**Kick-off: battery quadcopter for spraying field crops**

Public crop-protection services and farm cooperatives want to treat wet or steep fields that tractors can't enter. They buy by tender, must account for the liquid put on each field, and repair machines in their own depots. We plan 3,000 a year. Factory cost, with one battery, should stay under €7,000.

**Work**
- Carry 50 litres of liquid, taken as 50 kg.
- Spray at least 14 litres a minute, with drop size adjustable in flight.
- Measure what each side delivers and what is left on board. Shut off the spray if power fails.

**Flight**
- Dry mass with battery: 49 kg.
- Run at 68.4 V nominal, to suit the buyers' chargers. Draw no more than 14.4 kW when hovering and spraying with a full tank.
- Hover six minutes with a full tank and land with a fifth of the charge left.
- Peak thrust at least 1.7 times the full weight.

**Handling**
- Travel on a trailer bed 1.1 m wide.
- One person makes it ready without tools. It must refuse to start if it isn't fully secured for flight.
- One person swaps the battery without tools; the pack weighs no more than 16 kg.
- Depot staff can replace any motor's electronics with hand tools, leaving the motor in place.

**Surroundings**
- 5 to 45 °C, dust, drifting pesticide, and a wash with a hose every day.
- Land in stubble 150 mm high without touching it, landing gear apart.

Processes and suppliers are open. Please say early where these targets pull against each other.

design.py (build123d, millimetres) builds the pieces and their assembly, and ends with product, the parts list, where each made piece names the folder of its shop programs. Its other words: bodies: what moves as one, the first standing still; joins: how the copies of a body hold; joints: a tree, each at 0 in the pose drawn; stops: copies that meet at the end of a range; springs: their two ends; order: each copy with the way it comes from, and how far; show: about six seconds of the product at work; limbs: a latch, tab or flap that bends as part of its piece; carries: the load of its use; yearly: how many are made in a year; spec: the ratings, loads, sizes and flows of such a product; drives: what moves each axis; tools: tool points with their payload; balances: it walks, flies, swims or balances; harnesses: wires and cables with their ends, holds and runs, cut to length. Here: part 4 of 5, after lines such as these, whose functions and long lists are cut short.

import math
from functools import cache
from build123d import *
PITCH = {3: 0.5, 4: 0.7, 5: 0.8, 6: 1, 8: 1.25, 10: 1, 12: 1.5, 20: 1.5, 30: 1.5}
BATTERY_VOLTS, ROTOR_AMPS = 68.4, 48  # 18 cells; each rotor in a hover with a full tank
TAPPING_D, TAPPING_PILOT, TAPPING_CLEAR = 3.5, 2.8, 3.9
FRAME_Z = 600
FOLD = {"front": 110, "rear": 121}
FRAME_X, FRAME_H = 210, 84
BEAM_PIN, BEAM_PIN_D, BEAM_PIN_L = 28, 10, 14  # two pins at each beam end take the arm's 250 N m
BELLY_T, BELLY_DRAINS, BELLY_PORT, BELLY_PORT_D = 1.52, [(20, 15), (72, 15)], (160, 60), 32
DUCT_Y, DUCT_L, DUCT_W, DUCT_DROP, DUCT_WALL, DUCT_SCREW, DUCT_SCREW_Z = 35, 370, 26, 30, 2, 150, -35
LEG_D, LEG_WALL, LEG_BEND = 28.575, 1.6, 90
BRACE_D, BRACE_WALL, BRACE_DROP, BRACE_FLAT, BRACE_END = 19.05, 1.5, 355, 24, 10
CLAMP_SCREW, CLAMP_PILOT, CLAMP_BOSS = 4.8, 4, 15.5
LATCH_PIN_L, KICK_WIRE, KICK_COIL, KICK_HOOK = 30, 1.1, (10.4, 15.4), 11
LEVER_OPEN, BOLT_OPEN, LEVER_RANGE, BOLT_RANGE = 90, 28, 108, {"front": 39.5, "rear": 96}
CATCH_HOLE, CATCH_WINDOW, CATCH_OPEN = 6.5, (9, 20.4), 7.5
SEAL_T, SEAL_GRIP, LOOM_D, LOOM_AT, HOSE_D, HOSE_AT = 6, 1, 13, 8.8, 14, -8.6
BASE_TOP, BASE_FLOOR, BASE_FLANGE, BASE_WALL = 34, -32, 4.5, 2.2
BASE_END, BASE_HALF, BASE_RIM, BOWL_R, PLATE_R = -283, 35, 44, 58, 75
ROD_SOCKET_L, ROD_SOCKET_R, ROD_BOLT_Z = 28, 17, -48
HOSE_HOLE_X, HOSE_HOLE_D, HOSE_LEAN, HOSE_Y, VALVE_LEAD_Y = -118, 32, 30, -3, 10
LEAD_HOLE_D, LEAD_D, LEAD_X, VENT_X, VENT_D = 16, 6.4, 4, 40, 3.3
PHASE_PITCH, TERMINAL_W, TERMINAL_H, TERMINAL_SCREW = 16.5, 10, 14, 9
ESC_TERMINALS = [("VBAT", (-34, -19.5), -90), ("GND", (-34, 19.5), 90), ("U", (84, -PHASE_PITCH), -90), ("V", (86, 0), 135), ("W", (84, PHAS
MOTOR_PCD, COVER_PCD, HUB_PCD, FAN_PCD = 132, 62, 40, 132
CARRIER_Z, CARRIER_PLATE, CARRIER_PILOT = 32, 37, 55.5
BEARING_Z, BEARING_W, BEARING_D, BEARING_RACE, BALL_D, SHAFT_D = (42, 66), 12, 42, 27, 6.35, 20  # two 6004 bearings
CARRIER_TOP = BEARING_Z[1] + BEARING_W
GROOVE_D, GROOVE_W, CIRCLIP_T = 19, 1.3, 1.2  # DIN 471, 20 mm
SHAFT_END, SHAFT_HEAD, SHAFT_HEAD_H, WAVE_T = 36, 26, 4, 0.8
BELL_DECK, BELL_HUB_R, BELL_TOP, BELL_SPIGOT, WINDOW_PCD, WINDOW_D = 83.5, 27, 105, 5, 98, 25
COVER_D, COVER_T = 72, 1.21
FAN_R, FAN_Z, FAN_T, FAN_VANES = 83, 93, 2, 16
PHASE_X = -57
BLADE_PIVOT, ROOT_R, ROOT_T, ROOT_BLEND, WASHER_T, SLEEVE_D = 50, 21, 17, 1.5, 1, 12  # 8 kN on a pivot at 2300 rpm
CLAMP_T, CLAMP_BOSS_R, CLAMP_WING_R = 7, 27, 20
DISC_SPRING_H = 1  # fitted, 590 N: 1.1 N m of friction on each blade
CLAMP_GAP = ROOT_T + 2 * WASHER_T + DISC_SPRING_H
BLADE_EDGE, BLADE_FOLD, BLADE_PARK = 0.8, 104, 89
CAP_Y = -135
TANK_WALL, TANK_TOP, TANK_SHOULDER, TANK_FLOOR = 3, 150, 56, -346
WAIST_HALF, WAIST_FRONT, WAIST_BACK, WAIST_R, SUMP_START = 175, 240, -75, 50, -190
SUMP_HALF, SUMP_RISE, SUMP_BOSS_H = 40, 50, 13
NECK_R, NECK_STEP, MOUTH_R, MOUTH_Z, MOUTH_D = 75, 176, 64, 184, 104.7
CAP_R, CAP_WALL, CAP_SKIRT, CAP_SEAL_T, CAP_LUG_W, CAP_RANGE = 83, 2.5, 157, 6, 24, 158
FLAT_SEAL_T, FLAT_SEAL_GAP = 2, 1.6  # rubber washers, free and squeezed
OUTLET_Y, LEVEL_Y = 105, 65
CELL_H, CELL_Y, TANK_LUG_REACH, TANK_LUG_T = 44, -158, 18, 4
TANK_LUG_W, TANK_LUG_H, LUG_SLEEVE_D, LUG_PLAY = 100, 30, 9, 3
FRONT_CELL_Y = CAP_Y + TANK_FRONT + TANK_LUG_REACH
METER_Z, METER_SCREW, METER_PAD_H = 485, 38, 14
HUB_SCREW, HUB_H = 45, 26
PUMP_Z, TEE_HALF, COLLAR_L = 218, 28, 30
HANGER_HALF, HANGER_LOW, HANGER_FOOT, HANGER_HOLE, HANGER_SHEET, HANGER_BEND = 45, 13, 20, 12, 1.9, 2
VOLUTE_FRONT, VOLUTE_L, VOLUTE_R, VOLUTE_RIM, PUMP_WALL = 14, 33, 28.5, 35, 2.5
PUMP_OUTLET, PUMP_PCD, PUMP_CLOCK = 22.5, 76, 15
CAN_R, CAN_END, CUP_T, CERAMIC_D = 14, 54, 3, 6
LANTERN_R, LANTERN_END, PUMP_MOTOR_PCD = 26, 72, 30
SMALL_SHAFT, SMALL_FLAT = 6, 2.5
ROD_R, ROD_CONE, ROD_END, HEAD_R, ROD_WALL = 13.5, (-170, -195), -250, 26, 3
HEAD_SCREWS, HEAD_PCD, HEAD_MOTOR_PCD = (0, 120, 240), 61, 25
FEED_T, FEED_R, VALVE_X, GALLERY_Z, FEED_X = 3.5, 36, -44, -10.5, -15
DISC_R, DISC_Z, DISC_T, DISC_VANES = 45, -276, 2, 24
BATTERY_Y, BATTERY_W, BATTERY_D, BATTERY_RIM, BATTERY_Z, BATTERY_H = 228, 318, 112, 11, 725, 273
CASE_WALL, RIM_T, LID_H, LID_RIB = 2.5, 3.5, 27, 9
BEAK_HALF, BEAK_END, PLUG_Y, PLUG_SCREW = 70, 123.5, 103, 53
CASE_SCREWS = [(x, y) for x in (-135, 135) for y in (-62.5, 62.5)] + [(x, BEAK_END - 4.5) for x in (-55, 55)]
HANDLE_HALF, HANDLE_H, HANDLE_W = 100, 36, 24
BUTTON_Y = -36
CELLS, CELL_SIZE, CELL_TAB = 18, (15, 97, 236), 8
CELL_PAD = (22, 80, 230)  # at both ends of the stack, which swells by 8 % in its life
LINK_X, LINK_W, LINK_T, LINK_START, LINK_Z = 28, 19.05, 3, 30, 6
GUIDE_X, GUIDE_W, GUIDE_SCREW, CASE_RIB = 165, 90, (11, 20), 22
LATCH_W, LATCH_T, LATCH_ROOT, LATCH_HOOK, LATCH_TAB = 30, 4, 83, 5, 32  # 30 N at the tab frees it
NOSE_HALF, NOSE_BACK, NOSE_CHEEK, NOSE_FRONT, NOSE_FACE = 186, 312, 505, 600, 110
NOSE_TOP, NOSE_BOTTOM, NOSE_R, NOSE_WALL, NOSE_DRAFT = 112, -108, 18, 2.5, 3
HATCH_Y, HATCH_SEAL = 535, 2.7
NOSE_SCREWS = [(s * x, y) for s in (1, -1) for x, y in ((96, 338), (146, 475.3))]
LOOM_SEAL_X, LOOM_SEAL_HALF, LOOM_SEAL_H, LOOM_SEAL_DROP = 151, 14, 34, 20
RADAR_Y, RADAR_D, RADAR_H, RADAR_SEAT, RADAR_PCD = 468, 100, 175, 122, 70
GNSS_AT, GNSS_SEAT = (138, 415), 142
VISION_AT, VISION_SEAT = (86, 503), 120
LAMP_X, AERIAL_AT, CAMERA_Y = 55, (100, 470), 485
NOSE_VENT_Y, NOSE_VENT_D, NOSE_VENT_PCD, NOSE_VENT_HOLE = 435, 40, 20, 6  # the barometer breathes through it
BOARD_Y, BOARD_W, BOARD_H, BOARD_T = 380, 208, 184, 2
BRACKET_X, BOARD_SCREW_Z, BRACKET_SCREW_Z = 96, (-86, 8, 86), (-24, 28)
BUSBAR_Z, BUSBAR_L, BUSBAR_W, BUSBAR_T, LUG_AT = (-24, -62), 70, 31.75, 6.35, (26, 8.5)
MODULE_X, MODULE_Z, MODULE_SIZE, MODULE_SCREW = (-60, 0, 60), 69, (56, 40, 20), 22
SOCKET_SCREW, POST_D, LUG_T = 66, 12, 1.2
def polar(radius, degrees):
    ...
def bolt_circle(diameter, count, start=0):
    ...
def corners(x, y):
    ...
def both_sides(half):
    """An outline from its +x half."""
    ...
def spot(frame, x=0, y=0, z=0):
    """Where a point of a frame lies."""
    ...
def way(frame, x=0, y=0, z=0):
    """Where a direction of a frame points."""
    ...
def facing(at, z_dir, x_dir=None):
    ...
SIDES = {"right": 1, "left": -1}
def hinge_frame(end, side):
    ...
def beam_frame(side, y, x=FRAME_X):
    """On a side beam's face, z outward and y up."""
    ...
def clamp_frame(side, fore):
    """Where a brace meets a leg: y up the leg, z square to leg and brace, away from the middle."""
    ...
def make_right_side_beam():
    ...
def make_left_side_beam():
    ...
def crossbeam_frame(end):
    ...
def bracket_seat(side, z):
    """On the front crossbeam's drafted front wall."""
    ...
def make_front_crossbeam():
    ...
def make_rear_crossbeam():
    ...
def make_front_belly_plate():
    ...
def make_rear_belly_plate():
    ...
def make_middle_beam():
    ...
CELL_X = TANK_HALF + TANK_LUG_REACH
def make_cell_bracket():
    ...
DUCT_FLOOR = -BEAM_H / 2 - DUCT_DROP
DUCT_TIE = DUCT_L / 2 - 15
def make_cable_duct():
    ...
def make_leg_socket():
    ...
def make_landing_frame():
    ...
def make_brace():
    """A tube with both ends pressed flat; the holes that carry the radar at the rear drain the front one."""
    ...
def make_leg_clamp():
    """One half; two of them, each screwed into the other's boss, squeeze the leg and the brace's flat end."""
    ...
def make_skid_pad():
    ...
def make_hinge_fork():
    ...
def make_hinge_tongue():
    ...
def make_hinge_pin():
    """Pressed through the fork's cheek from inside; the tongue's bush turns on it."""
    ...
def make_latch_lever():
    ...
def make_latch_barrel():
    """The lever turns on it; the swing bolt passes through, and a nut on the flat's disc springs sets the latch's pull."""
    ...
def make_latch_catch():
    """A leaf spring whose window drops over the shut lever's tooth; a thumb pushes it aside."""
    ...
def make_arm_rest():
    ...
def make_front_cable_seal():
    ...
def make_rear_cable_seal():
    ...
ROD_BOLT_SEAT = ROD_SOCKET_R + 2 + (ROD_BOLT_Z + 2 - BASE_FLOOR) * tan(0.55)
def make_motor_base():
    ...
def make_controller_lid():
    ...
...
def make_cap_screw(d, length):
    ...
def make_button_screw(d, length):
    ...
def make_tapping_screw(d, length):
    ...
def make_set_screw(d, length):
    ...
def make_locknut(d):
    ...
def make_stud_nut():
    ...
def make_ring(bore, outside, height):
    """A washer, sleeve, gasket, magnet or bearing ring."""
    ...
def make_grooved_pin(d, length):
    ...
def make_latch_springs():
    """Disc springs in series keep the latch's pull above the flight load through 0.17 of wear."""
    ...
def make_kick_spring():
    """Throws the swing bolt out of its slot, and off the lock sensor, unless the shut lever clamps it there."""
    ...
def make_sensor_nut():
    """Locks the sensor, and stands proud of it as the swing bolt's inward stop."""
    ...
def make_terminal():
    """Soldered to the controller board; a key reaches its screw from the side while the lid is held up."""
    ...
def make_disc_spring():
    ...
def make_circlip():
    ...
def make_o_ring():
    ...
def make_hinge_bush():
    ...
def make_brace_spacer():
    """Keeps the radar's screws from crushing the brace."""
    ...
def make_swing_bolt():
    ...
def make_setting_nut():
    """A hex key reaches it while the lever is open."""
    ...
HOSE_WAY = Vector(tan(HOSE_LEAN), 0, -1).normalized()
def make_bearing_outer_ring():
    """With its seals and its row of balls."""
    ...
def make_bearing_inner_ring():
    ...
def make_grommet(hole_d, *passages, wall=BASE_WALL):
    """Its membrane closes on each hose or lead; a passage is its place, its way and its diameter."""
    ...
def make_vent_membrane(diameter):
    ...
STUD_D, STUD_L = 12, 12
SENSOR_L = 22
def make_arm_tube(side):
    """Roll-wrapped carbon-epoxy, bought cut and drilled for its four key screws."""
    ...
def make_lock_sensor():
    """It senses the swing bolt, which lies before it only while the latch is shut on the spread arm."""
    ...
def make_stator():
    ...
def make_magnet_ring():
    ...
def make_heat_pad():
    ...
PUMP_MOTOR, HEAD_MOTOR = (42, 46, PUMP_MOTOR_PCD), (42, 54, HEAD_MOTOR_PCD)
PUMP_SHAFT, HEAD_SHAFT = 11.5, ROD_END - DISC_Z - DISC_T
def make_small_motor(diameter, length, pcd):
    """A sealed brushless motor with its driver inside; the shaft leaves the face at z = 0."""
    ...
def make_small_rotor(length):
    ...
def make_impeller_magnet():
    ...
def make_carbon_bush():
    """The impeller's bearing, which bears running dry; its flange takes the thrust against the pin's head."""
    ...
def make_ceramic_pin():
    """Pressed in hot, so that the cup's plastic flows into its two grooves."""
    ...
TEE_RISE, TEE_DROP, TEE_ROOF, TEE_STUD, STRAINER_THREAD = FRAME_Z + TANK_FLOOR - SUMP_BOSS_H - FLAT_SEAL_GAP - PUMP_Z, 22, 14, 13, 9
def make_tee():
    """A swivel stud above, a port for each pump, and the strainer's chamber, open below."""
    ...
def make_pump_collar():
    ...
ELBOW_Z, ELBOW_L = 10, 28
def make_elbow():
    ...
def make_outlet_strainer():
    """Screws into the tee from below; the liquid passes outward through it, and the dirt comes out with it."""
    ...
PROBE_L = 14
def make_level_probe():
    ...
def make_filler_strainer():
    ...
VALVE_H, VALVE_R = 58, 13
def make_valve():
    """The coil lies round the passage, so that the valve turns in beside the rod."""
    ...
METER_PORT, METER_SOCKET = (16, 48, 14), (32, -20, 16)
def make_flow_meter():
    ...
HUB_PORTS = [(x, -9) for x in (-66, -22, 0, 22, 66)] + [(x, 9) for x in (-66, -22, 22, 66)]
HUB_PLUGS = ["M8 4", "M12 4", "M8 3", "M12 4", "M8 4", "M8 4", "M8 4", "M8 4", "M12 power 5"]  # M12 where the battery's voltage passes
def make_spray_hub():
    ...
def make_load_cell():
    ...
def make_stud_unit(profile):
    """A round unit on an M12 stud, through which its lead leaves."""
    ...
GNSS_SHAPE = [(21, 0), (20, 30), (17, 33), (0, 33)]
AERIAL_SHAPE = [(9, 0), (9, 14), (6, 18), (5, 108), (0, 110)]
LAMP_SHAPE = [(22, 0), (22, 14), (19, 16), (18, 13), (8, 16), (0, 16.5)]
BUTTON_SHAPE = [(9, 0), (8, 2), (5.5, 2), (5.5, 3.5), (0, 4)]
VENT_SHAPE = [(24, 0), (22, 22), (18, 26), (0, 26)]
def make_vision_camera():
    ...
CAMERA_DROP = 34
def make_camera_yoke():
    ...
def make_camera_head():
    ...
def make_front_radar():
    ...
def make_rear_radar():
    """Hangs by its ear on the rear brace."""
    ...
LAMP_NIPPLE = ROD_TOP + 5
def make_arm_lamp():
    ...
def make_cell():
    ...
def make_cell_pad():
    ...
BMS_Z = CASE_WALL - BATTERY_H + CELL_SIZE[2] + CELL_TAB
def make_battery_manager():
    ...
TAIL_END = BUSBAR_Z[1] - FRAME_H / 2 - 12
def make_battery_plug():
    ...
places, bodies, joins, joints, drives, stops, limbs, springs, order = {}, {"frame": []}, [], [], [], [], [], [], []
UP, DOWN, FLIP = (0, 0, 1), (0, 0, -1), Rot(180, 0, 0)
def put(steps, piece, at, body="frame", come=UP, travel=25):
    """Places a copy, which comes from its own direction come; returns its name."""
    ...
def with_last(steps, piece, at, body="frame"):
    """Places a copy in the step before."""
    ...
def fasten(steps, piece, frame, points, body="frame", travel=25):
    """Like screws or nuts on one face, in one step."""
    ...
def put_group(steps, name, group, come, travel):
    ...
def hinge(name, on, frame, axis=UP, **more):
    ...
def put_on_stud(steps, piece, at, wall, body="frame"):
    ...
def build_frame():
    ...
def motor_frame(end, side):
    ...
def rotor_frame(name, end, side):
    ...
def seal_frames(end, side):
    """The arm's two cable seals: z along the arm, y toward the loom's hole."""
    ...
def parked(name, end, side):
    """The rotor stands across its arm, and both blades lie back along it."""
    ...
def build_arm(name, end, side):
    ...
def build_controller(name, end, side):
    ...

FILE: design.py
def build_motor(name, end, side):
    arm, rotor, base, turning = f"{name} arm", f"{name} rotor", motor_frame(end, side), rotor_frame(name, end, side)
    steps = []
    carrier = put(steps, "Stator carrier", base, arm)
    inner_rings = []
    for z, come in zip(BEARING_Z, (DOWN, UP)):
        joins.append([put(steps, "Bearing outer ring", base * Pos(0, 0, z), arm, come), carrier, "press"])
        inner_rings.append(with_last(steps, "Bearing inner ring", base * Pos(0, 0, z), rotor))
    stator = put(steps, "Stator", base, arm, travel=40)
    put(steps, "Wave spring", base * Pos(0, 0, CARRIER_TOP), rotor)
    spinner = []
    bell = put(spinner, "Bell", turning, rotor)
    shaft = put(spinner, "Rotor shaft", turning, rotor, travel=75)
    yoke = put(spinner, "Yoke", turning, rotor, DOWN)
    magnets = put(spinner, "Magnet ring", turning, rotor, DOWN, 40)
    joins.extend([[stator, carrier, "glue"], [shaft, bell, "press"], [yoke, bell, "glue"], [magnets, yoke, "glue"]])
    joins.append([inner_rings[0], shaft, "glue"])  # retaining compound
    put_group(steps, f"{name} bell", spinner, UP, 50)
    joins.append([put(steps, "Circlip", turning * Pos(0, 0, BEARING_Z[0] - CIRCLIP_T), rotor, DOWN), shaft, "snap"])
    under = base * Pos(0, 0, CARRIER_Z) * FLIP
    put(steps, "Bearing cover", under, arm)
    fasten(steps, "Button screw M3x6", under * Pos(0, 0, COVER_T), bolt_circle(COVER_PCD, 3), arm)
    put(steps, "Cooling cover", turning, rotor)
    fasten(steps, "Button screw M3x6", turning * Pos(0, 0, BELL_DECK + FAN_T), bolt_circle(FAN_PCD, 4), rotor)
    put_group(order, f"{name} motor", steps, UP, 30)
    joins.append([carrier, f"Motor base-{len(places['Motor base'])}", "glue"])  # flange sealant; the screws carry the load
    fasten(order, "Screw M6x14", base * Pos(0, 0, BASE_TOP - BASE_FLANGE) * FLIP, bolt_circle(MOTOR_PCD, 4, 45), arm)
    hinge(rotor, arm, turning)
    drives.append({"joint": rotor, "by": [stator, magnets], "rated": 20, "peak": 36, "speed": 2300 * 6})

def build_propeller(name, end, side):
    rotor, lower = f"{name} rotor", rotor_frame(name, end, side) * Pos(0, 0, BELL_TOP)
    top, pivots, steps = lower * Pos(0, 0, 2 * CLAMP_T + CLAMP_GAP), bolt_circle(2 * BLADE_PIVOT, 2), []
    put(steps, "Propeller clamp", lower, rotor)
    fasten(steps, "Screw M8x45", lower * FLIP, pivots, rotor, 50)
    for k in (1, 2):
        pivot = lower * Rot(0, 0, 180 * (k - 1)) * Pos(BLADE_PIVOT, 0, CLAMP_T)
        put(steps, "Blade sleeve", pivot, rotor, travel=40)
        put(steps, "Blade washer", pivot, rotor, travel=40)
        shots, piece, middle = [], "CCW blade" if SPIN[name] > 0 else "CW blade", pivot * Pos(0, 0, WASHER_T + ROOT_T / 2)
        core, blade = (put(shots, shot, middle, f"{name} blade {k}") for shot in (f"{piece} core", piece))
        joins.append([blade, core, "overmould"])
        put_group(steps, f"{name} blade {k}", shots, UP, 40)
        washer = put(steps, "Blade washer", pivot * Pos(0, 0, WASHER_T + ROOT_T), rotor, travel=40)
        put(steps, "Disc spring", pivot * Pos(0, 0, CLAMP_GAP - DISC_SPRING_H), rotor, travel=40)
        hinge(f"{name} blade {k}", rotor, pivot, range=[-BLADE_FOLD, BLADE_FOLD], holds_by=[washer, blade])
    put(steps, "Propeller clamp", top * FLIP, rotor, DOWN, 30)
    fasten(steps, "Locknut M8", top, pivots, rotor)
    put_group(order, f"{name} propeller", steps, UP, 30)
    fasten(order, "Screw M5x45", top, bolt_circle(HUB_PCD, 4, 45), rotor, 50)


def build_underside(name, end, side):
    """An atomizer under each rear motor, a lamp under each front one."""
    arm, base = f"{name} arm", motor_frame(end, side)
    grommet = put(order, "Blind grommet" if end == "front" else "Hose grommet", base * Pos(HOSE_HOLE_X, 0, BASE_FLOOR), arm, DOWN)
    housing = f"Motor base-{len(places['Motor base'])}"
    joins.extend([[grommet, housing, "snap"], [put(order, "Lead grommet", base * Pos(0, 0, BASE_FLOOR), arm, DOWN, 35), housing, "snap"],
                  [put(order, "Vent membrane", base * Pos(VENT_X, 0, BASE_FLOOR + BASE_WALL), arm, travel=70), housing, "glue"]])
    if end == "front":
        put(order, "Arm lamp", base, arm, DOWN, 35)
    else:
        disc, plate, steps = f"{name.split()[1]} atomizer", base * Pos(0, 0, ROD_END), []
        put(steps, "Feed plate", plate, arm)
        put(steps, "Gallery plug", plate * facing((GALLERY_END, 0, GALLERY_Z), (-1, 0, 0)), arm)
        motor = put(steps, "Atomizer motor", plate * FLIP, arm, DOWN, 30)
        shaft = with_last(steps, "Atomizer shaft", plate * FLIP, disc)
        fasten(steps, "Button screw M3x8", plate * FLIP * Pos(0, 0, FEED_T), bolt_circle(HEAD_MOTOR_PCD, 2, 90), arm)
        put(steps, "Valve", plate * Pos(VALVE_X, 0, 0), arm)
        put(steps, "Atomizer rod", base, arm, travel=65)
        fasten(steps, "Tapping screw", plate * FLIP * Pos(0, 0, FEED_T), bolt_circle(HEAD_PCD, 3), arm)
        put(steps, "Atomizer disc", base * Pos(0, 0, DISC_Z), disc, DOWN)
        put(steps, "Button screw M3x8", base * Pos(0, 0, DISC_Z) * FLIP, disc)
        put_group(order, disc, steps, DOWN, 35)
        hinge(disc, arm, plate)
        drives.append({"joint": disc, "by": [motor, shaft], "rated": 0.25, "peak": 0.4, "speed": 15000 * 6})
    put(order, "Screw M5x45", base * facing((0, ROD_BOLT_SEAT, ROD_BOLT_Z), (0, 1, 0)), arm, travel=50)
    put(order, "Locknut M5", base * facing((0, -ROD_BOLT_SEAT, ROD_BOLT_Z), (0, -1, 0)), arm)


TANK_FRAME = Pos(0, CAP_Y, FRAME_Z)


def pump_frame(side):
    return facing((side * (TEE_HALF + COLLAR_L), CAP_Y + OUTLET_Y, PUMP_Z), (side, 0, 0), (0, *polar(1, 180 - PUMP_CLOCK)))


def hanger_frame(side):
    return facing((side * HANGER_X, CAP_Y + OUTLET_Y, PUMP_Z), (side, 0, 0), (0, side, 0))


def build_pump(steps, name, side):
    at, drive = pump_frame(side), f"{name} pump"
    face = at * Pos(0, 0, LANTERN_END + PUMP_WALL) * FLIP
    pump = []
    put(pump, "Pump housing", at)
    motor = put(pump, "Pump motor", face, come=DOWN)
    shaft = with_last(pump, "Pump shaft", face, drive)
    fasten(pump, "Button screw M3x8", face * Pos(0, 0, PUMP_WALL), bolt_circle(PUMP_MOTOR_PCD, 2, 90), travel=50)
    hub = put(pump, "Drive hub", at, drive, DOWN, 40)
    put(pump, "Set screw M3x8", at * facing((SMALL_FLAT + 8, 0, DRIVE_SCREW_Z), (1, 0, 0)), drive, travel=35)
    outer = put(pump, "Drive magnet", at * Pos(0, 0, MAGNET_Z[0]), drive, DOWN)
    wet = []
    cup = put(wet, "Pump cup", at)
    runner = []
    impeller = put(runner, "Impeller", at, drive)
    joins.append([put(runner, "Carbon bush", at, drive, DOWN, 35), impeller, "press"])
    inner = put(runner, "Impeller magnet", at * Pos(0, 0, MAGNET_Z[0]), drive)
    put_group(wet, f"{name} impeller", runner, way(at, z=-1), 30)
    joins.extend([[outer, hub, "glue"], [impeller, inner, "stake"], [put(wet, "Ceramic pin", at, come=DOWN, travel=45), cup, "press"]])
    put_group(pump, f"{name} pump cup", wet, way(at, z=-1), 35)
    put(pump, "O ring", at * Pos(0, 0, VOLUTE_L - RING_GROOVE[2] / 2), come=DOWN)
    put(pump, "Volute", at, come=DOWN)
    put(pump, "Pump hanger", hanger_frame(side), come=(0, 1, 0))
    for x, y in PUMP_SCREWS:
        put(pump, "Long tapping screw", at * Pos(x, y, VOLUTE_L + CUP_T + 3 + HANGER_SHEET * (spot(at, x, y).Z > PUMP_Z)))
    put(pump, "Elbow", at * Pos(PUMP_OUTLET, 0, 2) * FLIP)
    put(pump, "Pump collar", at, come=DOWN, travel=35)
    put_group(steps, drive, pump, way(at, z=1), 20)
    fasten(steps, "Tapping screw", hanger_frame(side) * HANGER_SOLE * Pos(0, HANGER_HOLE, HANGER_SHEET), both_sides([(METER_SCREW, 0)]))
    hinge(drive, "frame", at)
    drives.append({"joint": drive, "by": [motor, shaft], "rated": 0.125, "peak": 0.25, "speed": 8000 * 6})


def build_tank():
    steps, seat = [], FRAME_Z + FRAME_H / 2 + CELL_H
    tank = put(steps, "Tank", TANK_FRAME)
    lugs = [((CELL_X, CELL_Y), 0), ((-CELL_X, CELL_Y), 180), ((0, FRONT_CELL_Y), 90)]
    for at, out in lugs:
        lug = facing((*at, seat), polar(1, out), polar(1, out + 90)) * Pos(0, 0, -TANK_LUG_REACH)
        joins.append([put(steps, "Tank lug", lug), tank, "weld"])
    back = facing((0, CAP_Y + WAIST_BACK, METER_Z), (0, -1, 0), (1, 0, 0))
    joins.append([put(steps, "Meter pad", back), tank, "weld"])
    for side in (1, -1):
        joins.append([put(steps, "Meter pad", hanger_frame(side) * HANGER_SOLE * Pos(0, HANGER_HOLE, -METER_PAD_H)), tank, "weld"])
    sump = TANK_FRAME * Pos(0, OUTLET_Y, TANK_FLOOR) * FLIP
    joins.append([put(steps, "Sump plate", sump), tank, "weld"])
    outlet, level = (sump * Pos(*at, SUMP_BOSS_H) for at, _ in SUMP_PORTS)
    put(steps, "Sealing washer", level)
    put(steps, "Level switch", level * Pos(0, 0, FLAT_SEAL_GAP), travel=40)
    put(steps, "Outlet gasket", outlet)
    put(steps, "Tee", Pos(0, CAP_Y + OUTLET_Y, PUMP_Z), come=DOWN)
    put(steps, "Outlet strainer", Pos(0, CAP_Y + OUTLET_Y, PUMP_Z - TEE_DROP), come=DOWN, travel=45)
    put(steps, "Flow meter", back * Pos(0, 0, METER_PAD_H))
    fasten(steps, "Tapping screw", back * Pos(0, 0, METER_PAD_H + 3), [(METER_SCREW, 0), (-METER_SCREW, 0)])
    put_group(order, "tank", steps, UP, 500)
    for piece, height in (("Lug sleeve", -TANK_LUG_T), ("Washer M6", 0), ("Screw M6x14", WASHER_M6[2])):
        fasten(order, piece, Pos(0, 0, seat + TANK_LUG_T + height), [at for at, _ in lugs])
    for name, side in SIDES.items():
        build_pump(order, name, side)
    joins.append([put(order, "Filler strainer", TANK_FRAME * Pos(0, 0, MOUTH_Z), travel=80), tank, "rests"])
    put(order, "Cap gasket", TANK_FRAME * Pos(0, 0, NECK_STEP))
    steps = []
    cap = put(steps, "Tank cap", TANK_FRAME, "cap")
    put(steps, "Sealing washer", TANK_FRAME * Pos(0, 0, CAP_DISH), "cap")
    put_on_stud(steps, "Cap vent", TANK_FRAME * Pos(0, 0, CAP_DISH + FLAT_SEAL_GAP), CAP_WALL + FLAT_SEAL_GAP, "cap")
    put_group(order, "cap", steps, UP, 40)
    order[-1]["turn"] = {"at": TANK_FRAME.position, "axis": UP, "angle": 90}
    hinge("cap", "frame", TANK_FRAME * Pos(0, 0, NECK_STEP), range=[0, CAP_RANGE], holds_by=["Cap gasket-1", cap])
    stops.append({"joint": "cap", "at": 0, "between": [cap, tank]})


def build_nose():
    deck = FRAME_Z + FRAME_H / 2
    put(order, "Battery socket", Pos(0, BATTERY_Y + PLUG_Y, deck), travel=125)
    fasten(order, "Screw M4x12", Pos(0, BATTERY_Y + PLUG_Y, deck + 4), [(SOCKET_SCREW, 0), (-SOCKET_SCREW, 0)])
    for side in (1, -1):
        gland = facing((side * LOOM_SEAL_X, NOSE_BACK + SEAL_T + 1.3, FRAME_Z - FRAME_H / 2 - LOOM_SEAL_DROP), (0, -1, 0), (1, 0, 0))
        joins.append([put(order, "Loom seal", gland, come=(0, -1, 0)), "Front belly plate-1", "glue"])
        put(order, "Board bracket", BOARD_FRAME * Pos(-side * BRACKET_X, 0, 0), travel=10)
        order[-1]["path"] = [(0, 5, 0), (0, 0, 150)]
        for z in BRACKET_SCREW_Z:
            put(order, "Screw M4x10", bracket_seat(side, z) * Pos(0, 0, BRACKET_T), travel=30)
    steps, front = [], BOARD_FRAME * Pos(0, 0, BOARD_T)
    board = put(steps, "Main board", BOARD_FRAME)
    for x, piece in zip(MODULE_X, MODULES):
        put(steps, piece, front * Pos(x, MODULE_Z, 0))
    fasten(steps, "Button screw M3x8", BOARD_FRAME * Rot(0, 180, 0), MODULE_SCREWS)
    for z in BUSBAR_Z:
        joins.append([put(steps, "Busbar", front * Pos(0, z, 0)), board, "solder"])
    put_group(order, "main board", steps, (0, 1, 0), 110)
    fasten(order, "Board screw", front, BOARD_SCREWS)
    fasten(order, "Screw M6x16", front * Pos(0, 0, BUSBAR_T), [(0, z) for z in BUSBAR_Z])
    fasten(order, "Lug screw", front * Pos(0, 0, BUSBAR_T + LUG_T), LUG_SCREWS)  # each goes in later, through its loom's ring lug


def put_with_bead(steps, piece, gasket, at):
    half, bead = put(steps, piece, at), put([], gasket, at)
    steps.append({"put": [bead], "in_place": "poured"})
    joins.append([bead, half, "glue"])


def close_nose():
    nose, steps = Pos(0, 0, FRAME_Z), []
    put_with_bead(steps, "Nose tray", "Tray gasket", nose)
    joins.append([put(steps, "Nose vent", nose * Pos(0, NOSE_VENT_Y, NOSE_BOTTOM + NOSE_WALL)), "Nose tray-1", "glue"])
    under = nose * Pos(0, CAMERA_Y, NOSE_BOTTOM) * Rot(0, 180, 0)
    yoke = put(steps, "Camera yoke", under)
    head = with_last(steps, "Camera head", under * Pos(0, 0, CAMERA_DROP), "camera")
    put(steps, "Stud nut", under * Pos(0, 0, -NOSE_WALL) * FLIP)
    for at in both_sides([AERIAL_AT]):
        put_on_stud(steps, "Link antenna", nose * Pos(*at, NOSE_BOTTOM) * FLIP, NOSE_WALL)
    put_group(order, "nose tray", steps, DOWN, 120)
    fasten(order, "Screw M4x12", nose * Pos(0, 0, -FRAME_H / 2 - NOSE_WALL) * Rot(0, 180, 0), NOSE_SCREWS, travel=80)
    hinge("camera", "frame", under * Pos(0, 0, CAMERA_DROP), (1, 0, 0), range=[0, 90])
    drives.append({"joint": "camera", "by": [yoke, head], "rated": 0.05, "peak": 0.1, "speed": 90})

    steps, radar = [], nose * Pos(0, RADAR_Y, RADAR_SEAT)
    put_with_bead(steps, "Nose shell", "Shell gasket", nose)
    put(steps, "Front radar", radar)
    fasten(steps, "Screw M4x10", radar * Pos(0, 0, -NOSE_WALL) * FLIP, bolt_circle(RADAR_PCD, 4, 45))
    for piece, at, seat in (("Satellite antenna", GNSS_AT, GNSS_SEAT), ("Vision camera", VISION_AT, VISION_SEAT)):
        for x, y in both_sides([at]):
            put_on_stud(steps, piece, nose * Pos(x, y, seat), NOSE_WALL)
    put_group(order, "nose shell", steps, UP, 120)
    fasten(order, "Screw M4x12", nose * Pos(0, 0, FRAME_H / 2 + NOSE_WALL), NOSE_SCREWS, travel=85)

    steps = []
    hatch = put(steps, "Nose hatch", nose)
    joins.append([put(steps, "Hatch gasket", nose * Plane.XZ.offset(-HATCH_Y - HATCH_SEAL).location, travel=60), hatch, "glue"])
    for x in (LAMP_X, -LAMP_X):
        put_on_stud(steps, "Spotlight", nose * facing((x, LAMP_SEAT, 0), (0, 1, 0)), NOSE_WALL)
    put_group(order, "nose hatch", steps, (0, 1, 0), 70)
    fasten(order, "Screw M4x12", nose * facing((0, HATCH_SEAT + NOSE_WALL, 0), (0, 1, 0), (1, 0, 0)), [(HATCH_SCREW_X, 0), (-HATCH_SCREW_X, 0)], travel=100)


def build_battery():
    guides = []
    for side in (1, -1):
        guides.append(put(order, "Battery guide", beam_frame(side, BATTERY_Y, GUIDE_X), come=DOWN))
        order[-1]["path"] = [(-side * 25, 0, 0), (0, 0, 100)]
        fasten(order, "Tapping screw", beam_frame(side, BATTERY_Y), corners(*GUIDE_SCREW))
    pack, steps, stack = Pos(0, BATTERY_Y, BATTERY_Z), [], []
    case = put(steps, "Battery case", pack, "battery")
    manager = put(stack, "Battery manager", pack, "battery")
    for k in range(CELLS):
        cell = put(stack, "Cell", pack * Pos((k - (CELLS - 1) / 2) * CELL_SIZE[0], 0, CASE_WALL - BATTERY_H), "battery", DOWN, 230)
        joins.extend([[cell, manager, "solder"], [cell, case, "glue"]])  # the tabs are laser-welded to the manager's straps
    for side, cell in ((-1, "Cell-1"), (1, f"Cell-{CELLS}")):
        at = pack * Pos(side * (CELLS * CELL_SIZE[0] + CELL_PAD[0]) / 2, 0, CASE_WALL - BATTERY_H + 3)
        joins.append([put(stack, "Cell pad", at, "battery", (side, 0, 0)), cell, "glue"])
    put_group(steps, "cells", stack, UP, BATTERY_H + 5)
    put(steps, "Battery plug", pack * Pos(0, PLUG_Y, 0), "battery", travel=40)
    fasten(steps, "Button screw M3x8", pack * Pos(0, PLUG_Y - 4, -RIM_T) * FLIP, [(PLUG_SCREW, 0), (-PLUG_SCREW, 0)], "battery")
    for x in (LINK_X, -LINK_X):
        put(steps, "Battery link", pack * Pos(x, (LINK_START + PLUG_Y) / 2, LINK_Z), "battery")
        fasten(steps, "Screw M5x14", pack * Pos(x, 0, LINK_Z + LINK_T), [(0, LINK_START), (0, PLUG_Y)], "battery")
    top, feet = [], [(HANDLE_HALF, 0), (-HANDLE_HALF, 0)]
    joins.append([put(top, "Battery lid", pack, "battery"), case, "glue"])  # a bead of sealant; the screws carry the load
    put_on_stud(top, "Power button", pack * Pos(0, BUTTON_Y, LID_H), CASE_WALL, "battery")
    put(top, "Battery handle", pack * Pos(0, 0, LID_H), "battery")
    fasten(top, "Screw M5x14", pack * Pos(0, 0, LID_H + HANDLE_FOOT), feet, "battery", 50)
    fasten(top, "Locknut M5", pack * Pos(0, 0, LID_H - CASE_WALL) * FLIP, feet, "battery")
    put_group(steps, "battery lid", top, UP, 25)
    fasten(steps, "Tapping screw", pack * Pos(0, 0, -RIM_T) * Rot(0, 180, 0), CASE_SCREWS, "battery")
    put_group(order, "battery", steps, UP, 300)
    for (name, side), guide in zip(SIDES.items(), guides):
        limbs.append({"name": f"{name} battery latch", "of": guide, "box": [(-LATCH_W / 2 - 1, LATCH_ROOT + 1, 0), (LATCH_W / 2 + 1, LATCH_BARB + LATCH_TAB + 1, 20)],
                      "at": spot(beam_frame(side, BATTERY_Y, GUIDE_X), 0, LATCH_ROOT + 0.5, LATCH_FACE + LATCH_T / 2), "axis": (0, side, 0), "range": [0, BATTERY_LATCH_OPEN]})
    # A hand holds the pack on its way; once seated, its weight and both latches do
    joints.append({"name": "battery", "type": "slide", "on": "frame", "moves": "battery", "at": pack.position, "axis": UP, "range": [0, 300],
                   "comes_out": True, "holds_by": "hand", "after": {f"{name} battery latch": BATTERY_LATCH_OPEN for name in SIDES}})
    stops.append({"joint": "battery", "at": 0, "between": [case, guides[0]]})


ARMS = [(f"{end} {name}", end, side) for end in ("front", "rear") for name, side in SIDES.items()]
SPIN = {"front right": 1, "front left": -1, "rear right": -1, "rear left": 1}

build_frame()
build_nose()
for corner in ARMS:
    build_arm(*corner)
    build_underside(*corner)
    build_motor(*corner)
    build_controller(*corner)
build_tank()
close_nose()
for corner in ARMS:
    build_propeller(*corner)
build_battery()


# ---------------------------------------------------------------- wiring and hoses
# VBAT, 68.4 V, 210 A in a loaded hover and 530 A for seconds at full thrust: cells, battery manager (fuse, precharge, main switch: the power
#   button cuts all drives), plug, socket, busbars. The manager reports charge, cells and heat on CAN through the plug's signal pins.
#   From the busbars an arm loom takes 48 A (128 at full thrust) to each controller board, which drives its rotor motor without sensors.
#   The looms have no fuses yet: each arm needs one at the busbars that carries full thrust but blows on a short.
# On each controller board: VCTL, 1 A fuse, for the board's own +12V; VAUX, 68.4 V, 10 A fuse, for the atomizer motor (own driver, CAN)
#   and for +12VO, a converter of its own for the valve or the arm lamp.
# VLOAD, 68.4 V, 5 A fuse on the main board: payload cable, spray hub, two pump motors (own drivers, CAN). All fuses break 1500 A.
# From the main board, 12 V 1 A each: +12VA flight computer (0.42 A); +12VM radio and spray modules (0.5 A), and through a diode the flight
#   computer's reserve; neither leaves the board. +12VR front radar; +12VL spotlights; +12VS cameras;
#   +12VP arm lock sensors, and through the spray hub flow meter, level switch, load cells and rear radar.

harnesses = []
FORWARD, BACKWARD = (0, 1, 0), (0, -1, 0)
PHASE_AMPS, PUMP_AMPS, ATOMIZER_AMPS = 58, 1.9, 6.5
CAN_PAIR, BRIDGE, SCREENED = "CANH CANL", "EXC+ EXC- SIG+ SIG-", "4x0.14 screened cable"
ON_DECK = FRAME_Z + FRAME_H / 2 + 2.3


def wire_end(copy, by, at, out, **more):
    """At a point of that copy, in its own coordinates."""
    piece, k = copy.rsplit("-", 1)
    frame = places[piece][int(k) - 1]
    return {"on": copy, "by": by, "at": spot(frame, *at), "out": way(frame, *out), **more}


def stud_lead(copy):
    return wire_end(copy, "lead", (0, 0, -STUD_L), DOWN)


def terminal_lug(k, n):
    return wire_end(f"Terminal-{len(ESC_TERMINALS) * (k - 1) + n + 1}", "ring M5", (TERMINAL_W / 2, 0, TERMINAL_SCREW), UP,
                    row=way(places["Terminal"][len(ESC_TERMINALS) * (k - 1) + n], 1))


def in_grommet(copy, base, x, y, along):
    return {"by": copy, "at": spot(base, x, y, BASE_FLOOR + BASE_WALL / 2), "along": way(base, *along)}


def main_socket(name):
    return {"board": "Main board-1", "ref": MAIN_SOCKETS[name][0], "keyed": "label and length"}


def hub_socket(k):
    return wire_end("Spray hub-1", HUB_PLUGS[k], (*HUB_PORTS[k], HUB_H), UP, keyed="label and length")


def cable(kind, start, end, nets, amps=0.02):
    """Pin to pin; the first two cores carry the current."""
    cores = zip(nets.split(), ("brown", "blue", "white", "black", "grey"))
    return {"kind": kind, "from": start, "to": end, "cores": [[net, str(k), str(k), colour, amps if k < 3 else 0.02] for k, (net, colour) in enumerate(cores, 1)]}


def lead(name, after, start, via, end, line, **holds):
    """One cable or hose between two ends."""
    harnesses.append({"name": name, "after": after, "ends": {"a": start, "b": end}, "holds": holds, "runs": [["a", *via, "b"]], "cables": [{**line, "from": "a", "to": "b"}]})


def cores(kind, nets, amps=0.02):
    return cable(kind, "a", "b", nets, amps)


def tie(copy, at, along):
    return {"tie": copy, "at": at, "along": along}


def taped(copy, at, along):
    return {"by": "tape", "on": copy, "at": at, "along": along}


def on_floor(k, base, y, d):
    return taped(f"Motor base-{k}", spot(base, -150, y, BASE_FLOOR + BASE_WALL + d / 2 + 0.1), way(base, -1))


def seal_holds(end, side, y):
    first = 1 if side > 0 else 3
    return {name: {"by": f"{end.title()} cable seal-{first + k}", "at": spot(frame, 0, y, SEAL_T / 2), "along": way(frame, z=1)}
            for k, (name, frame) in enumerate(zip(("root", "tip"), seal_frames(end, side)))}


def through_arm(end, side, y, length):
    """From seal to seal, over the hinge and inside the tube."""
    root, tip = seal_frames(end, side)
    return ["root", length, *(spot(root, 0, y, z) for z in (50, 110, 180)), *(spot(tip, 0, y, z) for z in (-160, -60)), "tip"]


def wire_arm(k, name, end, side):
    base, board, joint = motor_frame(end, side), f"Controller board-{k}", hinge_frame(end, side)
    row = LUG_AT[1] if end == "front" else -LUG_AT[1]
    ends = {"signal": main_socket(f"{name} rotor"), "lock": main_socket(f"{name} lock"), "sensor": wire_end(f"Lock sensor-{k}", "lead", (-4, 0, 3 - SENSOR_L), (-1, 0, 0)),
            "plus lug": terminal_lug(k, 0), "minus lug": terminal_lug(k, 1), "controller": {"board": board, "ref": "J6", "fitted_in_place": True}}
    for n, pole in enumerate(("plus", "minus"), 1):
        ends[pole] = wire_end(f"Busbar-{n}", "ring M5", (-side * LUG_AT[0], row, BUSBAR_T), (-side, 0, 0), row=FORWARD)
    holds = seal_holds(end, side, LOOM_AT)
    cables = [{**cable("4x0.14 twisted pair PTFE cable", "signal", "controller", f"ROTH>CANH ROTL>CANL PWM{k}>PWM GND"), "d": 2.8},
              cable("3x0.14 cable", "lock", "sensor", f"+12VP GND LOCK{k}")]
    runs = [{"via": through_arm(end, side, LOOM_AT, 476), "cover": "braid"}, ["root", 62, "sensor"],
            ["tip", 96, "plus lug"], ["tip", 96, "minus lug"], ["tip", 80, spot(base, BASE_END + 23, 22, -12), "controller"]]
    if end == "front":
        holds["fan"] = {"at": holds["root"]["at"] - way(joint, 1) * 70.5, "along": way(joint, 1)}
        runs += [["plus", 100, "fan"], ["minus", 110, "fan"], ["signal", 70, "fan"], ["lock", 75, "fan"], {"via": ["fan", 71.5, "root"], "cover": "braid"}]
    else:
        duct = f"Cable duct-{k - 2}"
        gland = places["Loom seal"][k - 3]
        holds["fan"] = {"at": (side * 141, 354, FRAME_Z - 64), "along": (side * 0.3, -1, 0)}
        holds["gland"] = {"by": f"Loom seal-{k - 2}", "at": spot(gland, z=SEAL_T / 2), "along": (side * 0.15, -1, 0)}
        for hold, y in (("duct in", DUCT_TIE), ("duct out", -DUCT_TIE)):
            holds[hold] = tie(duct, (side * (FRAME_X - 12), DUCT_Y + y, FRAME_Z + DUCT_FLOOR + DUCT_WALL + 8), BACKWARD)
        past_board, fork = (side * (BOARD_W / 2 + 8), BOARD_Y + 16, FRAME_Z - 52), (side * 182, -205, FRAME_Z - 58)
        port = spot(crossbeam_frame(end), side * BELLY_PORT[0], BELLY_PORT[1], -FRAME_H / 2)
        runs += [["plus", 140, past_board, "fan"], ["minus", 130, "fan"], ["signal", 110, "fan"], ["lock", 135, "fan"],
                 {"via": ["fan", 40, "gland", 130, "duct in"], "cover": "braid"}, {"via": ["duct in", 2 * DUCT_TIE, "duct out"], "cover": "braid", "in": duct},
                 {"via": ["duct out", *([76, "fork", 141] if side > 0 else [217, fork]), port, (side * 153, -264, FRAME_Z - 20), "root"], "cover": "braid"}]
        if side > 0:
            holds["fork"] = {"at": fork, "along": (-0.5, -1, 0.3)}
            ends.update({"payload": main_socket("payload"), "hub": hub_socket(8)})
            cables.append(cable("5x0.5 cable with a twisted pair", "payload", "hub", "VLOAD GND +12VP PAYH PAYL", 2 * PUMP_AMPS))
            runs += [["payload", 190, "fan"], ["fork", 190, "hub"]]
    harnesses.append({"name": f"{name} loom", "after": f"Latch pin-{k}", "ends": ends, "holds": holds, "runs": runs, "cables": cables,
                      "wires": [["VBAT", "plus.1", "plus lug.1", "AWG8 silicone red", ROTOR_AMPS], ["GND", "minus.1", "minus lug.1", "AWG8 silicone black", ROTOR_AMPS]]})
    for n, (phase, y, colour) in enumerate(zip("UVW", (9, 0, -9), ("yellow", "blue", "orange"))):
        harnesses.append({"name": f"{name} phase {phase}", "after": f"@{name} motor", "runs": [["lug", (96, 84, 90)[n], "motor"]],
                          "ends": {"lug": terminal_lug(k, 2 + n), "motor": wire_end(f"Stator-{k}", "lead", (PHASE_X, y, BASE_TOP), DOWN)},
                          "wires": [[phase, "lug.1", "motor.1", f"AWG8 silicone {colour}", PHASE_AMPS]]})
    if end == "front":
        lead(f"{name} lamp", f"Arm lamp-{k}", wire_end(f"Arm lamp-{k}", "lead", (LEAD_X, 0, LAMP_NIPPLE), UP), [180, "floor", 158], {"board": board, "ref": "J8"},
             cores("2x0.14 cable", "+12VO OUT", 0.1), floor=on_floor(k, base, -22, 3.5))


def wire_sprayer(k, name, side):
    base, board, hose = motor_frame("rear", side), f"Controller board-{k + 2}", {"kind": "black fabric-reinforced silicone hose, 6 bar", "d": HOSE_D}
    (x, y, z), meter = METER_PORT, places["Flow meter"][0]
    lead(f"{name} pump hose", f"@{name} pump", wire_end(f"Elbow-{k}", "fitting", (ELBOW_L, 0, ELBOW_Z), (1, 0, 0)), [295],
         wire_end("Flow meter-1", "fitting", (side * x, -y, z), BACKWARD), hose)
    lead(f"{name} arm hose", "@tank", wire_end("Flow meter-1", "fitting", (side * x, y, z), FORWARD), [240, *through_arm("rear", side, HOSE_AT, 476), 180, "grommet", 190],
         wire_end(f"Valve-{k}", "fitting", (0, 0, VALVE_H), UP), hose, **seal_holds("rear", side, HOSE_AT),
         grommet=in_grommet(f"Hose grommet-{k}", base, HOSE_HOLE_X, HOSE_Y, HOSE_WAY))
    lead(f"{name} valve", f"@{name} atomizer", wire_end(f"Valve-{k}", "lead", (-VALVE_R, 0, 30), (-1, 0, 0)), [230, "grommet", 190],
         {"board": board, "ref": "J8", "fitted_in_place": True}, cores("2x0.14 cable", "+12VO OUT", 0.25),
         grommet=in_grommet(f"Hose grommet-{k}", base, HOSE_HOLE_X, VALVE_LEAD_Y, UP))
    lead(f"{name} atomizer", f"@{name} atomizer", wire_end(f"Atomizer motor-{k}", "lead", (0, 0, -HEAD_MOTOR[1]), DOWN),
         [175, spot(base, 6.3, 0, ROD_BOLT_Z), "grommet", 175, "floor", 145, spot(base, BASE_END + 45, -16, -18)],
         {"board": board, "ref": "J7", "fitted_in_place": True}, cores("4x0.75 twisted pair cable", f"VAUX GND {CAN_PAIR}", ATOMIZER_AMPS),
         grommet=in_grommet(f"Lead grommet-{k + 2}", base, LEAD_X, 0, UP), floor=on_floor(k + 2, base, -22, LEAD_D))
    lead(f"{name} pump", f"@{name} pump", wire_end(f"Pump motor-{k}", "lead", (PUMP_MOTOR[0] / 2, 0, 10 - PUMP_MOTOR[1]), (1, 0, 0)), [370, "meter", 59],
         hub_socket(2 + side), cores("4x0.34 twisted pair cable", f"VLOAD GND {CAN_PAIR}", PUMP_AMPS), meter=tie("Flow meter-1", spot(meter, side * x, 4 - y, z + 14), (0, -0.3, 1)))
    lead(f"{name} load cell", "Spray hub-1", wire_end(f"Load cell-{k}", "lead", (-16, 0, CELL_H / 2), (-1, 0, 0)), [113, "deck", 275, (side * 100, -232, FRAME_Z), (side * 85, -235, METER_Z)],
         hub_socket(2 + 2 * side), cores(SCREENED, BRIDGE), deck=taped("Rear crossbeam-1", (side * 160, -240, ON_DECK), (-side, -0.3, 0)))


def wire_sensors():
    lead("front load cell", "Spray hub-1", wire_end("Load cell-3", "lead", (16, 0, CELL_H / 2), (1, 0, 0)),
         [118, "middle", 116, "side", 211, "corner", 122, "deck", 300, (-88, -243, FRAME_Z), (-88, -250, METER_Z)], hub_socket(5), cores(SCREENED, BRIDGE),
         middle=tie("Middle beam-1", (-130, FRONT_CELL_Y, ON_DECK), (-1, 0, 0)), side=taped("Left side beam-1", (10 - FRAME_X, 60, ON_DECK + 3), BACKWARD),
         corner=taped("Left side beam-1", (10 - FRAME_X, -150, ON_DECK + 3), BACKWARD), deck=taped("Rear crossbeam-1", (-158, -252, ON_DECK), (1, -0.5, 0)))
    leg, brace = clamp_frame(-1, -1), places["Brace"][1]
    lead("rear radar", "Spray hub-1", wire_end("Rear radar-1", "lead", (-58, -34, 4), (-1, 0, 0)), [98, "brace", 150, "shin", 141, "knee", 300], hub_socket(6),
         cores(SCREENED, f"+12VP GND {CAN_PAIR}", 0.35), brace=tie("Brace-2", spot(brace, -145, 0, -BRACE_D / 2 - 2.6), (-1, 0, 0)),
         **{hold: tie("Landing frame-2", spot(leg, LEG_D / 2 + 2.6, y), way(leg, y=1)) for hold, y in (("shin", 90), ("knee", 230))})
    lead("flow meter", "@tank", wire_end("Flow meter-1", "lead", METER_SOCKET, (1, 0, 0)), [100], hub_socket(7), cores("4x0.14 twisted pair cable", f"+12VP GND {CAN_PAIR}", 0.1))
    lead("level switch", "@tank", wire_end("Level switch-1", "lead", (0, 0, PROBE_L), UP), [370, "meter", 56], {**hub_socket(2), "fitted_in_place": True}, cores("2x0.14 cable", "LEVEL GND"),
         meter=taped("Flow meter-1", spot(places["Flow meter"][0], 0, -28, 29.8), UP))
    lead("power button", "@cells", stud_lead("Power button-1"), [115], wire_end("Battery manager-1", "JST PH 2", (60, -10, BMS_Z + 12), UP), cores("2x0.14 cable", "KEY GND"))
    data = {**cores("4x0.14 twisted pair PTFE cable", f"{CAN_PAIR} SEATED GND"), "d": 2.8}
    lead("pack data", "Battery plug-1", wire_end("Battery plug-1", "lead", (0, -PLUG_SIZE[1] / 2, LINK_Z / 2), BACKWARD), [100],
         wire_end("Battery manager-1", "JST PH 4", (0, 5, BMS_Z + 12), UP), data)
    lead("battery data", "@main board", wire_end("Battery socket-1", "lead", (-10, 36, TAIL_END), DOWN), [80, (-16, BOARD_Y + 4, FRAME_Z - 99)], main_socket("battery"), data)
    lead("front radar", "@nose shell", wire_end("Front radar-1", "lead", (0, 0, 0), DOWN), [135], main_socket("radar"), cores(SCREENED, f"+12VR GND {CAN_PAIR}", 0.85))
    lead("camera", "@nose tray", stud_lead("Camera yoke-1"), [170], main_socket("camera"), cores(SCREENED, "+12VS GND VID1P VID1N", 0.25))
    for k, (name, side) in enumerate(SIDES.items(), 1):
        lead(f"{name} vision", "@nose shell", stud_lead(f"Vision camera-{k}"), [150], main_socket(f"{name} vision"), cores(SCREENED, f"+12VS GND VID{k + 1}P VID{k + 1}N", 0.13))
        lead(f"{name} spotlight", "@nose shell", stud_lead(f"Spotlight-{k}"), [255], main_socket(f"{name} spotlight"), cores("2x0.14 cable", "+12VL SPOT", 0.42))
        for aerial, module, after, length in (("Satellite antenna", "Avionics module", "@nose shell", 175), ("Link antenna", "Radio module", "@nose tray", 225 - 35 * side)):
            lead(f"{name} {aerial.lower()}", after, stud_lead(f"{aerial}-{k}"), [length],
                 wire_end(f"{module}-1", "SMA", (-side * 14, -11, MODULE_SIZE[2]), UP, keyed="label"), {"kind": "RG316 coax", "d": 2.5})


for k, corner in enumerate(ARMS, 1):
    wire_arm(k, *corner)
for k, (name, side) in enumerate(SIDES.items(), 1):
    wire_sprayer(k, name, side)
wire_sensors()


# ---------------------------------------------------------------- the product

PALE, GREY, WHITE, DARK, BLADE = "#dfe1e2 paint", "#d9dbde plastic", "#f7f7f4 plastic", "#24262a plastic", "#2d2f31 plastic"


def made(name, material, finish, **more):
    return {name: {"folder": name.lower().replace(" ", "_"), "material": material, "finish": finish, **more}}


def stainless(standard, locking=""):
    return {"bought": f"{standard} stainless{locking}", "finish": "stainless steel"}


def locked(standard):
    return stainless(standard, " with threadlock")


def unit(name, material, finish, grams, *threads, **more):
    return {"bought": name, "material": material, "finish": finish, "grams": grams, "threads": list(threads), **more}


def male(d, start, end, pitch=None):
    return {"male": True, "d": d, "pitch": pitch or PITCH[d], "from": start, "to": end}


def female(d, start, end):
    return {**male(d, start, end), "male": False}


def blind(d, points, start, end):
    return [female(d, (x, y, start), (x, y, end)) for x, y in points]


def all_latches(**angles):
    return {f"{name} latch {part}": angle for name, _, _ in ARMS for part, angle in angles.items()}


STUD = male(STUD_D, (0, 0, 0), (0, 0, -STUD_L), 1)
POST_Y = BOARD_Y + BOARD_T - BATTERY_Y - PLUG_Y

SPRAYING = {f"{name} {part}": turn for name in SIDES for part, turn in (("pump", 2160), ("atomizer", -2160))}
SHOW = [{"light": True, "seconds": 0.3},
        {"move": {**{f"{name} rotor": SPIN[name] * 1440 + parked(name, end, side)[f"{name} rotor"] for name, end, side in ARMS}, **SPRAYING, "camera": 70},
         "seconds": 3, "steady": True},
        {"move": {**{f"{name} blade {k}": parked(name, end, side)[f"{name} blade {k}"] for name, end, side in ARMS for k in (1, 2)},
                  **all_latches(catch=CATCH_OPEN)}, "seconds": 0.7},
        {"move": all_latches(lever=LEVER_OPEN), "seconds": 0.3},
        {"move": all_latches(bolt=BOLT_OPEN, catch=0), "seconds": 0.3},
        *({"move": {f"{end} {name} arm": FOLD[end] for name in SIDES}, "seconds": 1} for end in ("rear", "front"))]

if __name__ == "__main__":
    def copies(piece, shape):
        return [at * shape for at in places[piece]]

    assembly = Compound(children=[
        *copies("Right side beam", make_right_side_beam()),  # Right side beam
        *copies("Left side beam", make_left_side_beam()),  # Left side beam

        *copies("Front crossbeam", make_front_crossbeam()),  # Front crossbeam
        *copies("Rear crossbeam", make_rear_crossbeam()),  # Rear crossbeam
        *copies("Front belly plate", make_front_belly_plate()),  # Front belly plate
        *copies("Rear belly plate", make_rear_belly_plate()),  # Rear belly plate
        *copies("Middle beam", make_middle_beam()),  # Middle beam
        *copies("Cell bracket", make_cell_bracket()),  # Cell bracket
        *copies("Cable duct", make_cable_duct()),  # Cable duct
        *copies("Leg socket", make_leg_socket()),  # Leg socket
        *copies("Landing frame", make_landing_frame()),  # Landing frame
        *copies("Brace", make_brace()),  # Brace
        *copies("Leg clamp", make_leg_clamp()),  # Leg clamp
        *copies("Skid pad", make_skid_pad()),  # Skid pad
        *copies("Hinge fork", make_hinge_fork()),  # Hinge fork
        *copies("Hinge tongue", make_hinge_tongue()),  # Hinge tongue
        *copies("Hinge pin", make_hinge_pin()),  # Hinge pin
        *copies("Latch lever", make_latch_lever()),  # Latch lever
        *copies("Latch barrel", make_latch_barrel()),  # Latch barrel
        *copies("Latch catch", make_latch_catch()),  # Latch catch
        *copies("Arm rest", make_arm_rest()),  # Arm rest
        *copies("Front cable seal", make_front_cable_seal()),  # Front cable seal
        *copies("Rear cable seal", make_rear_cable_seal()),  # Rear cable seal
        *copies("Motor base", make_motor_base()),  # Motor base
        *copies("Controller lid", make_controller_lid()),  # Controller lid
        *copies("Lid gasket", make_lid_gasket()),  # Lid gasket
        *copies("Controller board", make_controller_board()),  # Controller board
        *copies("Stator carrier", make_stator_carrier()),  # Stator carrier
        *copies("Bell", make_bell()),  # Bell
        *copies("Yoke", make_yoke()),  # Yoke
        *copies("Rotor shaft", make_rotor_shaft()),  # Rotor shaft
        *copies("Bearing cover", make_bearing_cover()),  # Bearing cover
        *copies("Cooling cover", make_cooling_cover()),  # Cooling cover
        *copies("Propeller clamp", make_propeller_clamp()),  # Propeller clamp
        *copies("CCW blade", make_ccw_blade()),  # CCW blade
        *copies("CW blade", make_cw_blade()),  # CW blade
        *copies("CCW blade core", make_ccw_blade_core()),  # CCW blade core
        *copies("CW blade core", make_cw_blade_core()),  # CW blade core
        *copies("Tank", make_tank()),  # Tank
        *copies("Tank cap", make_tank_cap()),  # Tank cap
        *copies("Tank lug", make_tank_lug()),  # Tank lug
        *copies("Meter pad", make_meter_pad()),  # Meter pad
        *copies("Sump plate", make_sump_plate()),  # Sump plate
        *copies("Volute", make_volute()),  # Volute
        *copies("Pump cup", make_pump_cup()),  # Pump cup
        *copies("Impeller", make_impeller()),  # Impeller
        *copies("Drive hub", make_drive_hub()),  # Drive hub
        *copies("Pump housing", make_pump_housing()),  # Pump housing
        *copies("Pump hanger", make_pump_hanger()),  # Pump hanger
        *copies("Atomizer rod", make_atomizer_rod()),  # Atomizer rod
        *copies("Feed plate", make_feed_plate()),  # Feed plate
        *copies("Atomizer disc", make_atomizer_disc()),  # Atomizer disc
        *copies("Battery case", make_battery_case()),  # Battery case
        *copies("Battery lid", make_battery_lid()),  # Battery lid
        *copies("Battery handle", make_battery_handle()),  # Battery handle
        *copies("Battery guide", make_battery_guide()),  # Battery guide
        *copies("Battery link", make_battery_link()),  # Battery link
        *copies("Nose shell", make_nose_shell()),  # Nose shell
        *copies("Nose tray", make_nose_tray()),  # Nose tray
        *copies("Nose hatch", make_nose_hatch()),  # Nose hatch
        *copies("Hatch gasket", make_hatch_gasket()),  # Hatch gasket
        *copies("Loom seal", make_loom_seal()),  # Loom seal
        *copies("Board bracket", make_board_bracket()),  # Board bracket
        *copies("Main board", make_main_board()),  # Main board
        *copies("Busbar", make_busbar()),  # Busbar
        *copies("Screw M4x10", make_cap_screw(4, 10)),  # Screw M4x10
        *copies("Screw M4x12", make_cap_screw(4, 12)),  # Screw M4x12
        *copies("Screw M4x25", make_cap_screw(4, 25)),  # Screw M4x25
        *copies("Screw M5x14", make_cap_screw(5, 14)),  # Screw M5x14
        *copies("Screw M5x20", make_cap_screw(5, 20)),  # Screw M5x20
        *copies("Screw M5x40", make_cap_screw(5, 40)),  # Screw M5x40
        *copies("Screw M5x45", make_cap_screw(5, 45)),  # Screw M5x45
        *copies("Screw M6x12", make_cap_screw(6, 12)),  # Screw M6x12
        *copies("Screw M6x14", make_cap_screw(6, 14)),  # Screw M6x14
        *copies("Screw M6x16", make_cap_screw(6, 16)),  # Screw M6x16
        *copies("Screw M6x35", make_cap_screw(6, 35)),  # Screw M6x35
        *copies("Screw M8x45", make_cap_screw(8, 45)),  # Screw M8x45
        *copies("Button screw M3x6", make_button_screw(3, 6)),  # Button screw M3x6
        *copies("Button screw M3x8", make_button_screw(3, 8)),  # Button screw M3x8
        *copies("Button screw M4x10", make_button_screw(4, 10)),  # Button screw M4x10
        *copies("Button screw M5x8", make_button_screw(5, 8)),  # Button screw M5x8
        *copies("Lug screw", make_button_screw(5, 6)),  # Lug screw
        *copies("Tapping screw", make_tapping_screw(TAPPING_D, 13)),  # Tapping screw
        *copies("Long tapping screw", make_tapping_screw(TAPPING_D, 16)),  # Long tapping screw
        *copies("Clamp screw", make_tapping_screw(CLAMP_SCREW, 19)),  # Clamp screw
        *copies("Board screw", make_tapping_screw(2.9, 9.5)),  # Board screw
        *copies("Set screw M3x8", make_set_screw(3, 8)),  # Set screw M3x8
        *copies("Gallery plug", make_set_screw(6, 6)),  # Gallery plug
        *copies("Locknut M4", make_locknut(4)),  # Locknut M4
        *copies("Locknut M5", make_locknut(5)),  # Locknut M5
        *copies("Locknut M8", make_locknut(8)),  # Locknut M8
        *copies("Stud nut", make_stud_nut()),  # Stud nut
        *copies("O ring", make_o_ring()),  # O ring
        *copies("Bearing outer ring", make_bearing_outer_ring()),  # Bearing outer ring
        *copies("Bearing inner ring", make_bearing_inner_ring()),  # Bearing inner ring
        *copies("Washer M8", make_ring(*WASHER_M8)),  # Washer M8
        *copies("Washer M6", make_ring(*WASHER_M6)),  # Washer M6
        *copies("Circlip", make_circlip()),  # Circlip
        *copies("Wave spring", make_ring(20.2, 27, WAVE_T)),  # Wave spring
        *copies("Latch pin", make_grooved_pin(6, LATCH_PIN_L)),  # Latch pin
        *copies("Beam pin", make_grooved_pin(BEAM_PIN_D, BEAM_PIN_L)),  # Beam pin
        *copies("Latch springs", make_latch_springs()),  # Latch springs
        *copies("Kick spring", make_kick_spring()),  # Kick spring
        *copies("Sensor nut", make_sensor_nut()),  # Sensor nut
        *copies("Terminal", make_terminal()),  # Terminal
        *copies("Lug sleeve", make_ring(WASHER_M6[0], LUG_SLEEVE_D, TANK_LUG_T)),  # Lug sleeve
        *copies("Hinge bush", make_hinge_bush()),  # Hinge bush
        *copies("Brace spacer", make_brace_spacer()),  # Brace spacer
        *copies("Swing bolt", make_swing_bolt()),  # Swing bolt
        *copies("Setting nut", make_setting_nut()),  # Setting nut
        *copies("Hose grommet", make_grommet(HOSE_HOLE_D, ((0, HOSE_Y), HOSE_WAY, HOSE_D), ((0, VALVE_LEAD_Y), UP, 3.5))),  # Hose grommet
        *copies("Blind grommet", make_grommet(HOSE_HOLE_D)),  # Blind grommet
        *copies("Lead grommet", make_grommet(LEAD_HOLE_D, ((LEAD_X, 0), UP, LEAD_D))),  # Lead grommet
        *copies("Loom grommet", make_grommet(BELLY_PORT_D, ((0, 0), UP, BELLY_PORT_D - 5), wall=BELLY_T)),  # Loom grommet
        *copies("Vent membrane", make_vent_membrane(10)),  # Vent membrane
        *copies("Nose vent", make_vent_membrane(NOSE_VENT_D)),  # Nose vent
        *copies("Shell gasket", make_nose_bead(1)),  # Shell gasket
        *copies("Tray gasket", make_nose_bead(-1)),  # Tray gasket
        *copies("Blade sleeve", make_ring(8.1, SLEEVE_D, CLAMP_GAP)),  # Blade sleeve
        *copies("Disc spring", make_disc_spring()),  # Disc spring
        *copies("Blade washer", make_ring(SLEEVE_D + 0.2, 2 * ROOT_R, WASHER_T)),  # Blade washer
        *copies("Right arm tube", make_arm_tube(1)),  # Right arm tube
        *copies("Left arm tube", make_arm_tube(-1)),  # Left arm tube
        *copies("Lock sensor", make_lock_sensor()),  # Lock sensor
        *copies("Stator", make_stator()),  # Stator
        *copies("Magnet ring", make_magnet_ring()),  # Magnet ring
        *copies("Heat pad", make_heat_pad()),  # Heat pad
        *copies("Pump motor", make_small_motor(*PUMP_MOTOR)),  # Pump motor
        *copies("Pump shaft", make_small_rotor(PUMP_SHAFT)),  # Pump shaft
        *copies("Atomizer motor", make_small_motor(*HEAD_MOTOR)),  # Atomizer motor
        *copies("Atomizer shaft", make_small_rotor(HEAD_SHAFT)),  # Atomizer shaft
        *copies("Drive magnet", make_ring(33, 41.94, MAGNET_Z[1] - MAGNET_Z[0])),  # Drive magnet
        *copies("Impeller magnet", make_impeller_magnet()),  # Impeller magnet
        *copies("Ceramic pin", make_ceramic_pin()),  # Ceramic pin
        *copies("Carbon bush", make_carbon_bush()),  # Carbon bush
        *copies("Tee", make_tee()),  # Tee
        *copies("Pump collar", make_pump_collar()),  # Pump collar
        *copies("Elbow", make_elbow()),  # Elbow
        *copies("Outlet strainer", make_outlet_strainer()),  # Outlet strainer
        *copies("Outlet gasket", make_ring(20, 29, FLAT_SEAL_T)),  # Outlet gasket
        *copies("Filler strainer", make_filler_strainer()),  # Filler strainer
        *copies("Sealing washer", make_ring(STUD_D, 22, FLAT_SEAL_T)),  # Sealing washer
        *copies("Cap gasket", make_ring(129, 143, CAP_SEAL_T)),  # Cap gasket
        *copies("Cap vent", make_stud_unit(VENT_SHAPE)),  # Cap vent
        *copies("Valve", make_valve()),  # Valve
        *copies("Flow meter", make_flow_meter()),  # Flow meter
        *copies("Spray hub", make_spray_hub()),  # Spray hub
        *copies("Load cell", make_load_cell()),  # Load cell
        *copies("Level switch", make_level_probe()),  # Level switch
        *copies("Satellite antenna", make_stud_unit(GNSS_SHAPE)),  # Satellite antenna
        *copies("Link antenna", make_stud_unit(AERIAL_SHAPE)),  # Link antenna
        *copies("Spotlight", make_stud_unit(LAMP_SHAPE)),  # Spotlight
        *copies("Vision camera", make_vision_camera()),  # Vision camera
        *copies("Camera yoke", make_camera_yoke()),  # Camera yoke
        *copies("Camera head", make_camera_head()),  # Camera head
        *copies("Front radar", make_front_radar()),  # Front radar
        *copies("Rear radar", make_rear_radar()),  # Rear radar
        *copies("Arm lamp", make_arm_lamp()),  # Arm lamp
        *copies("Cell", make_cell()),  # Cell
        *copies("Cell pad", make_cell_pad()),  # Cell pad
        *copies("Battery manager", make_battery_manager()),  # Battery manager
        *copies("Power button", make_stud_unit(BUTTON_SHAPE)),  # Power button
        *copies("Battery plug", make_battery_plug()),  # Battery plug
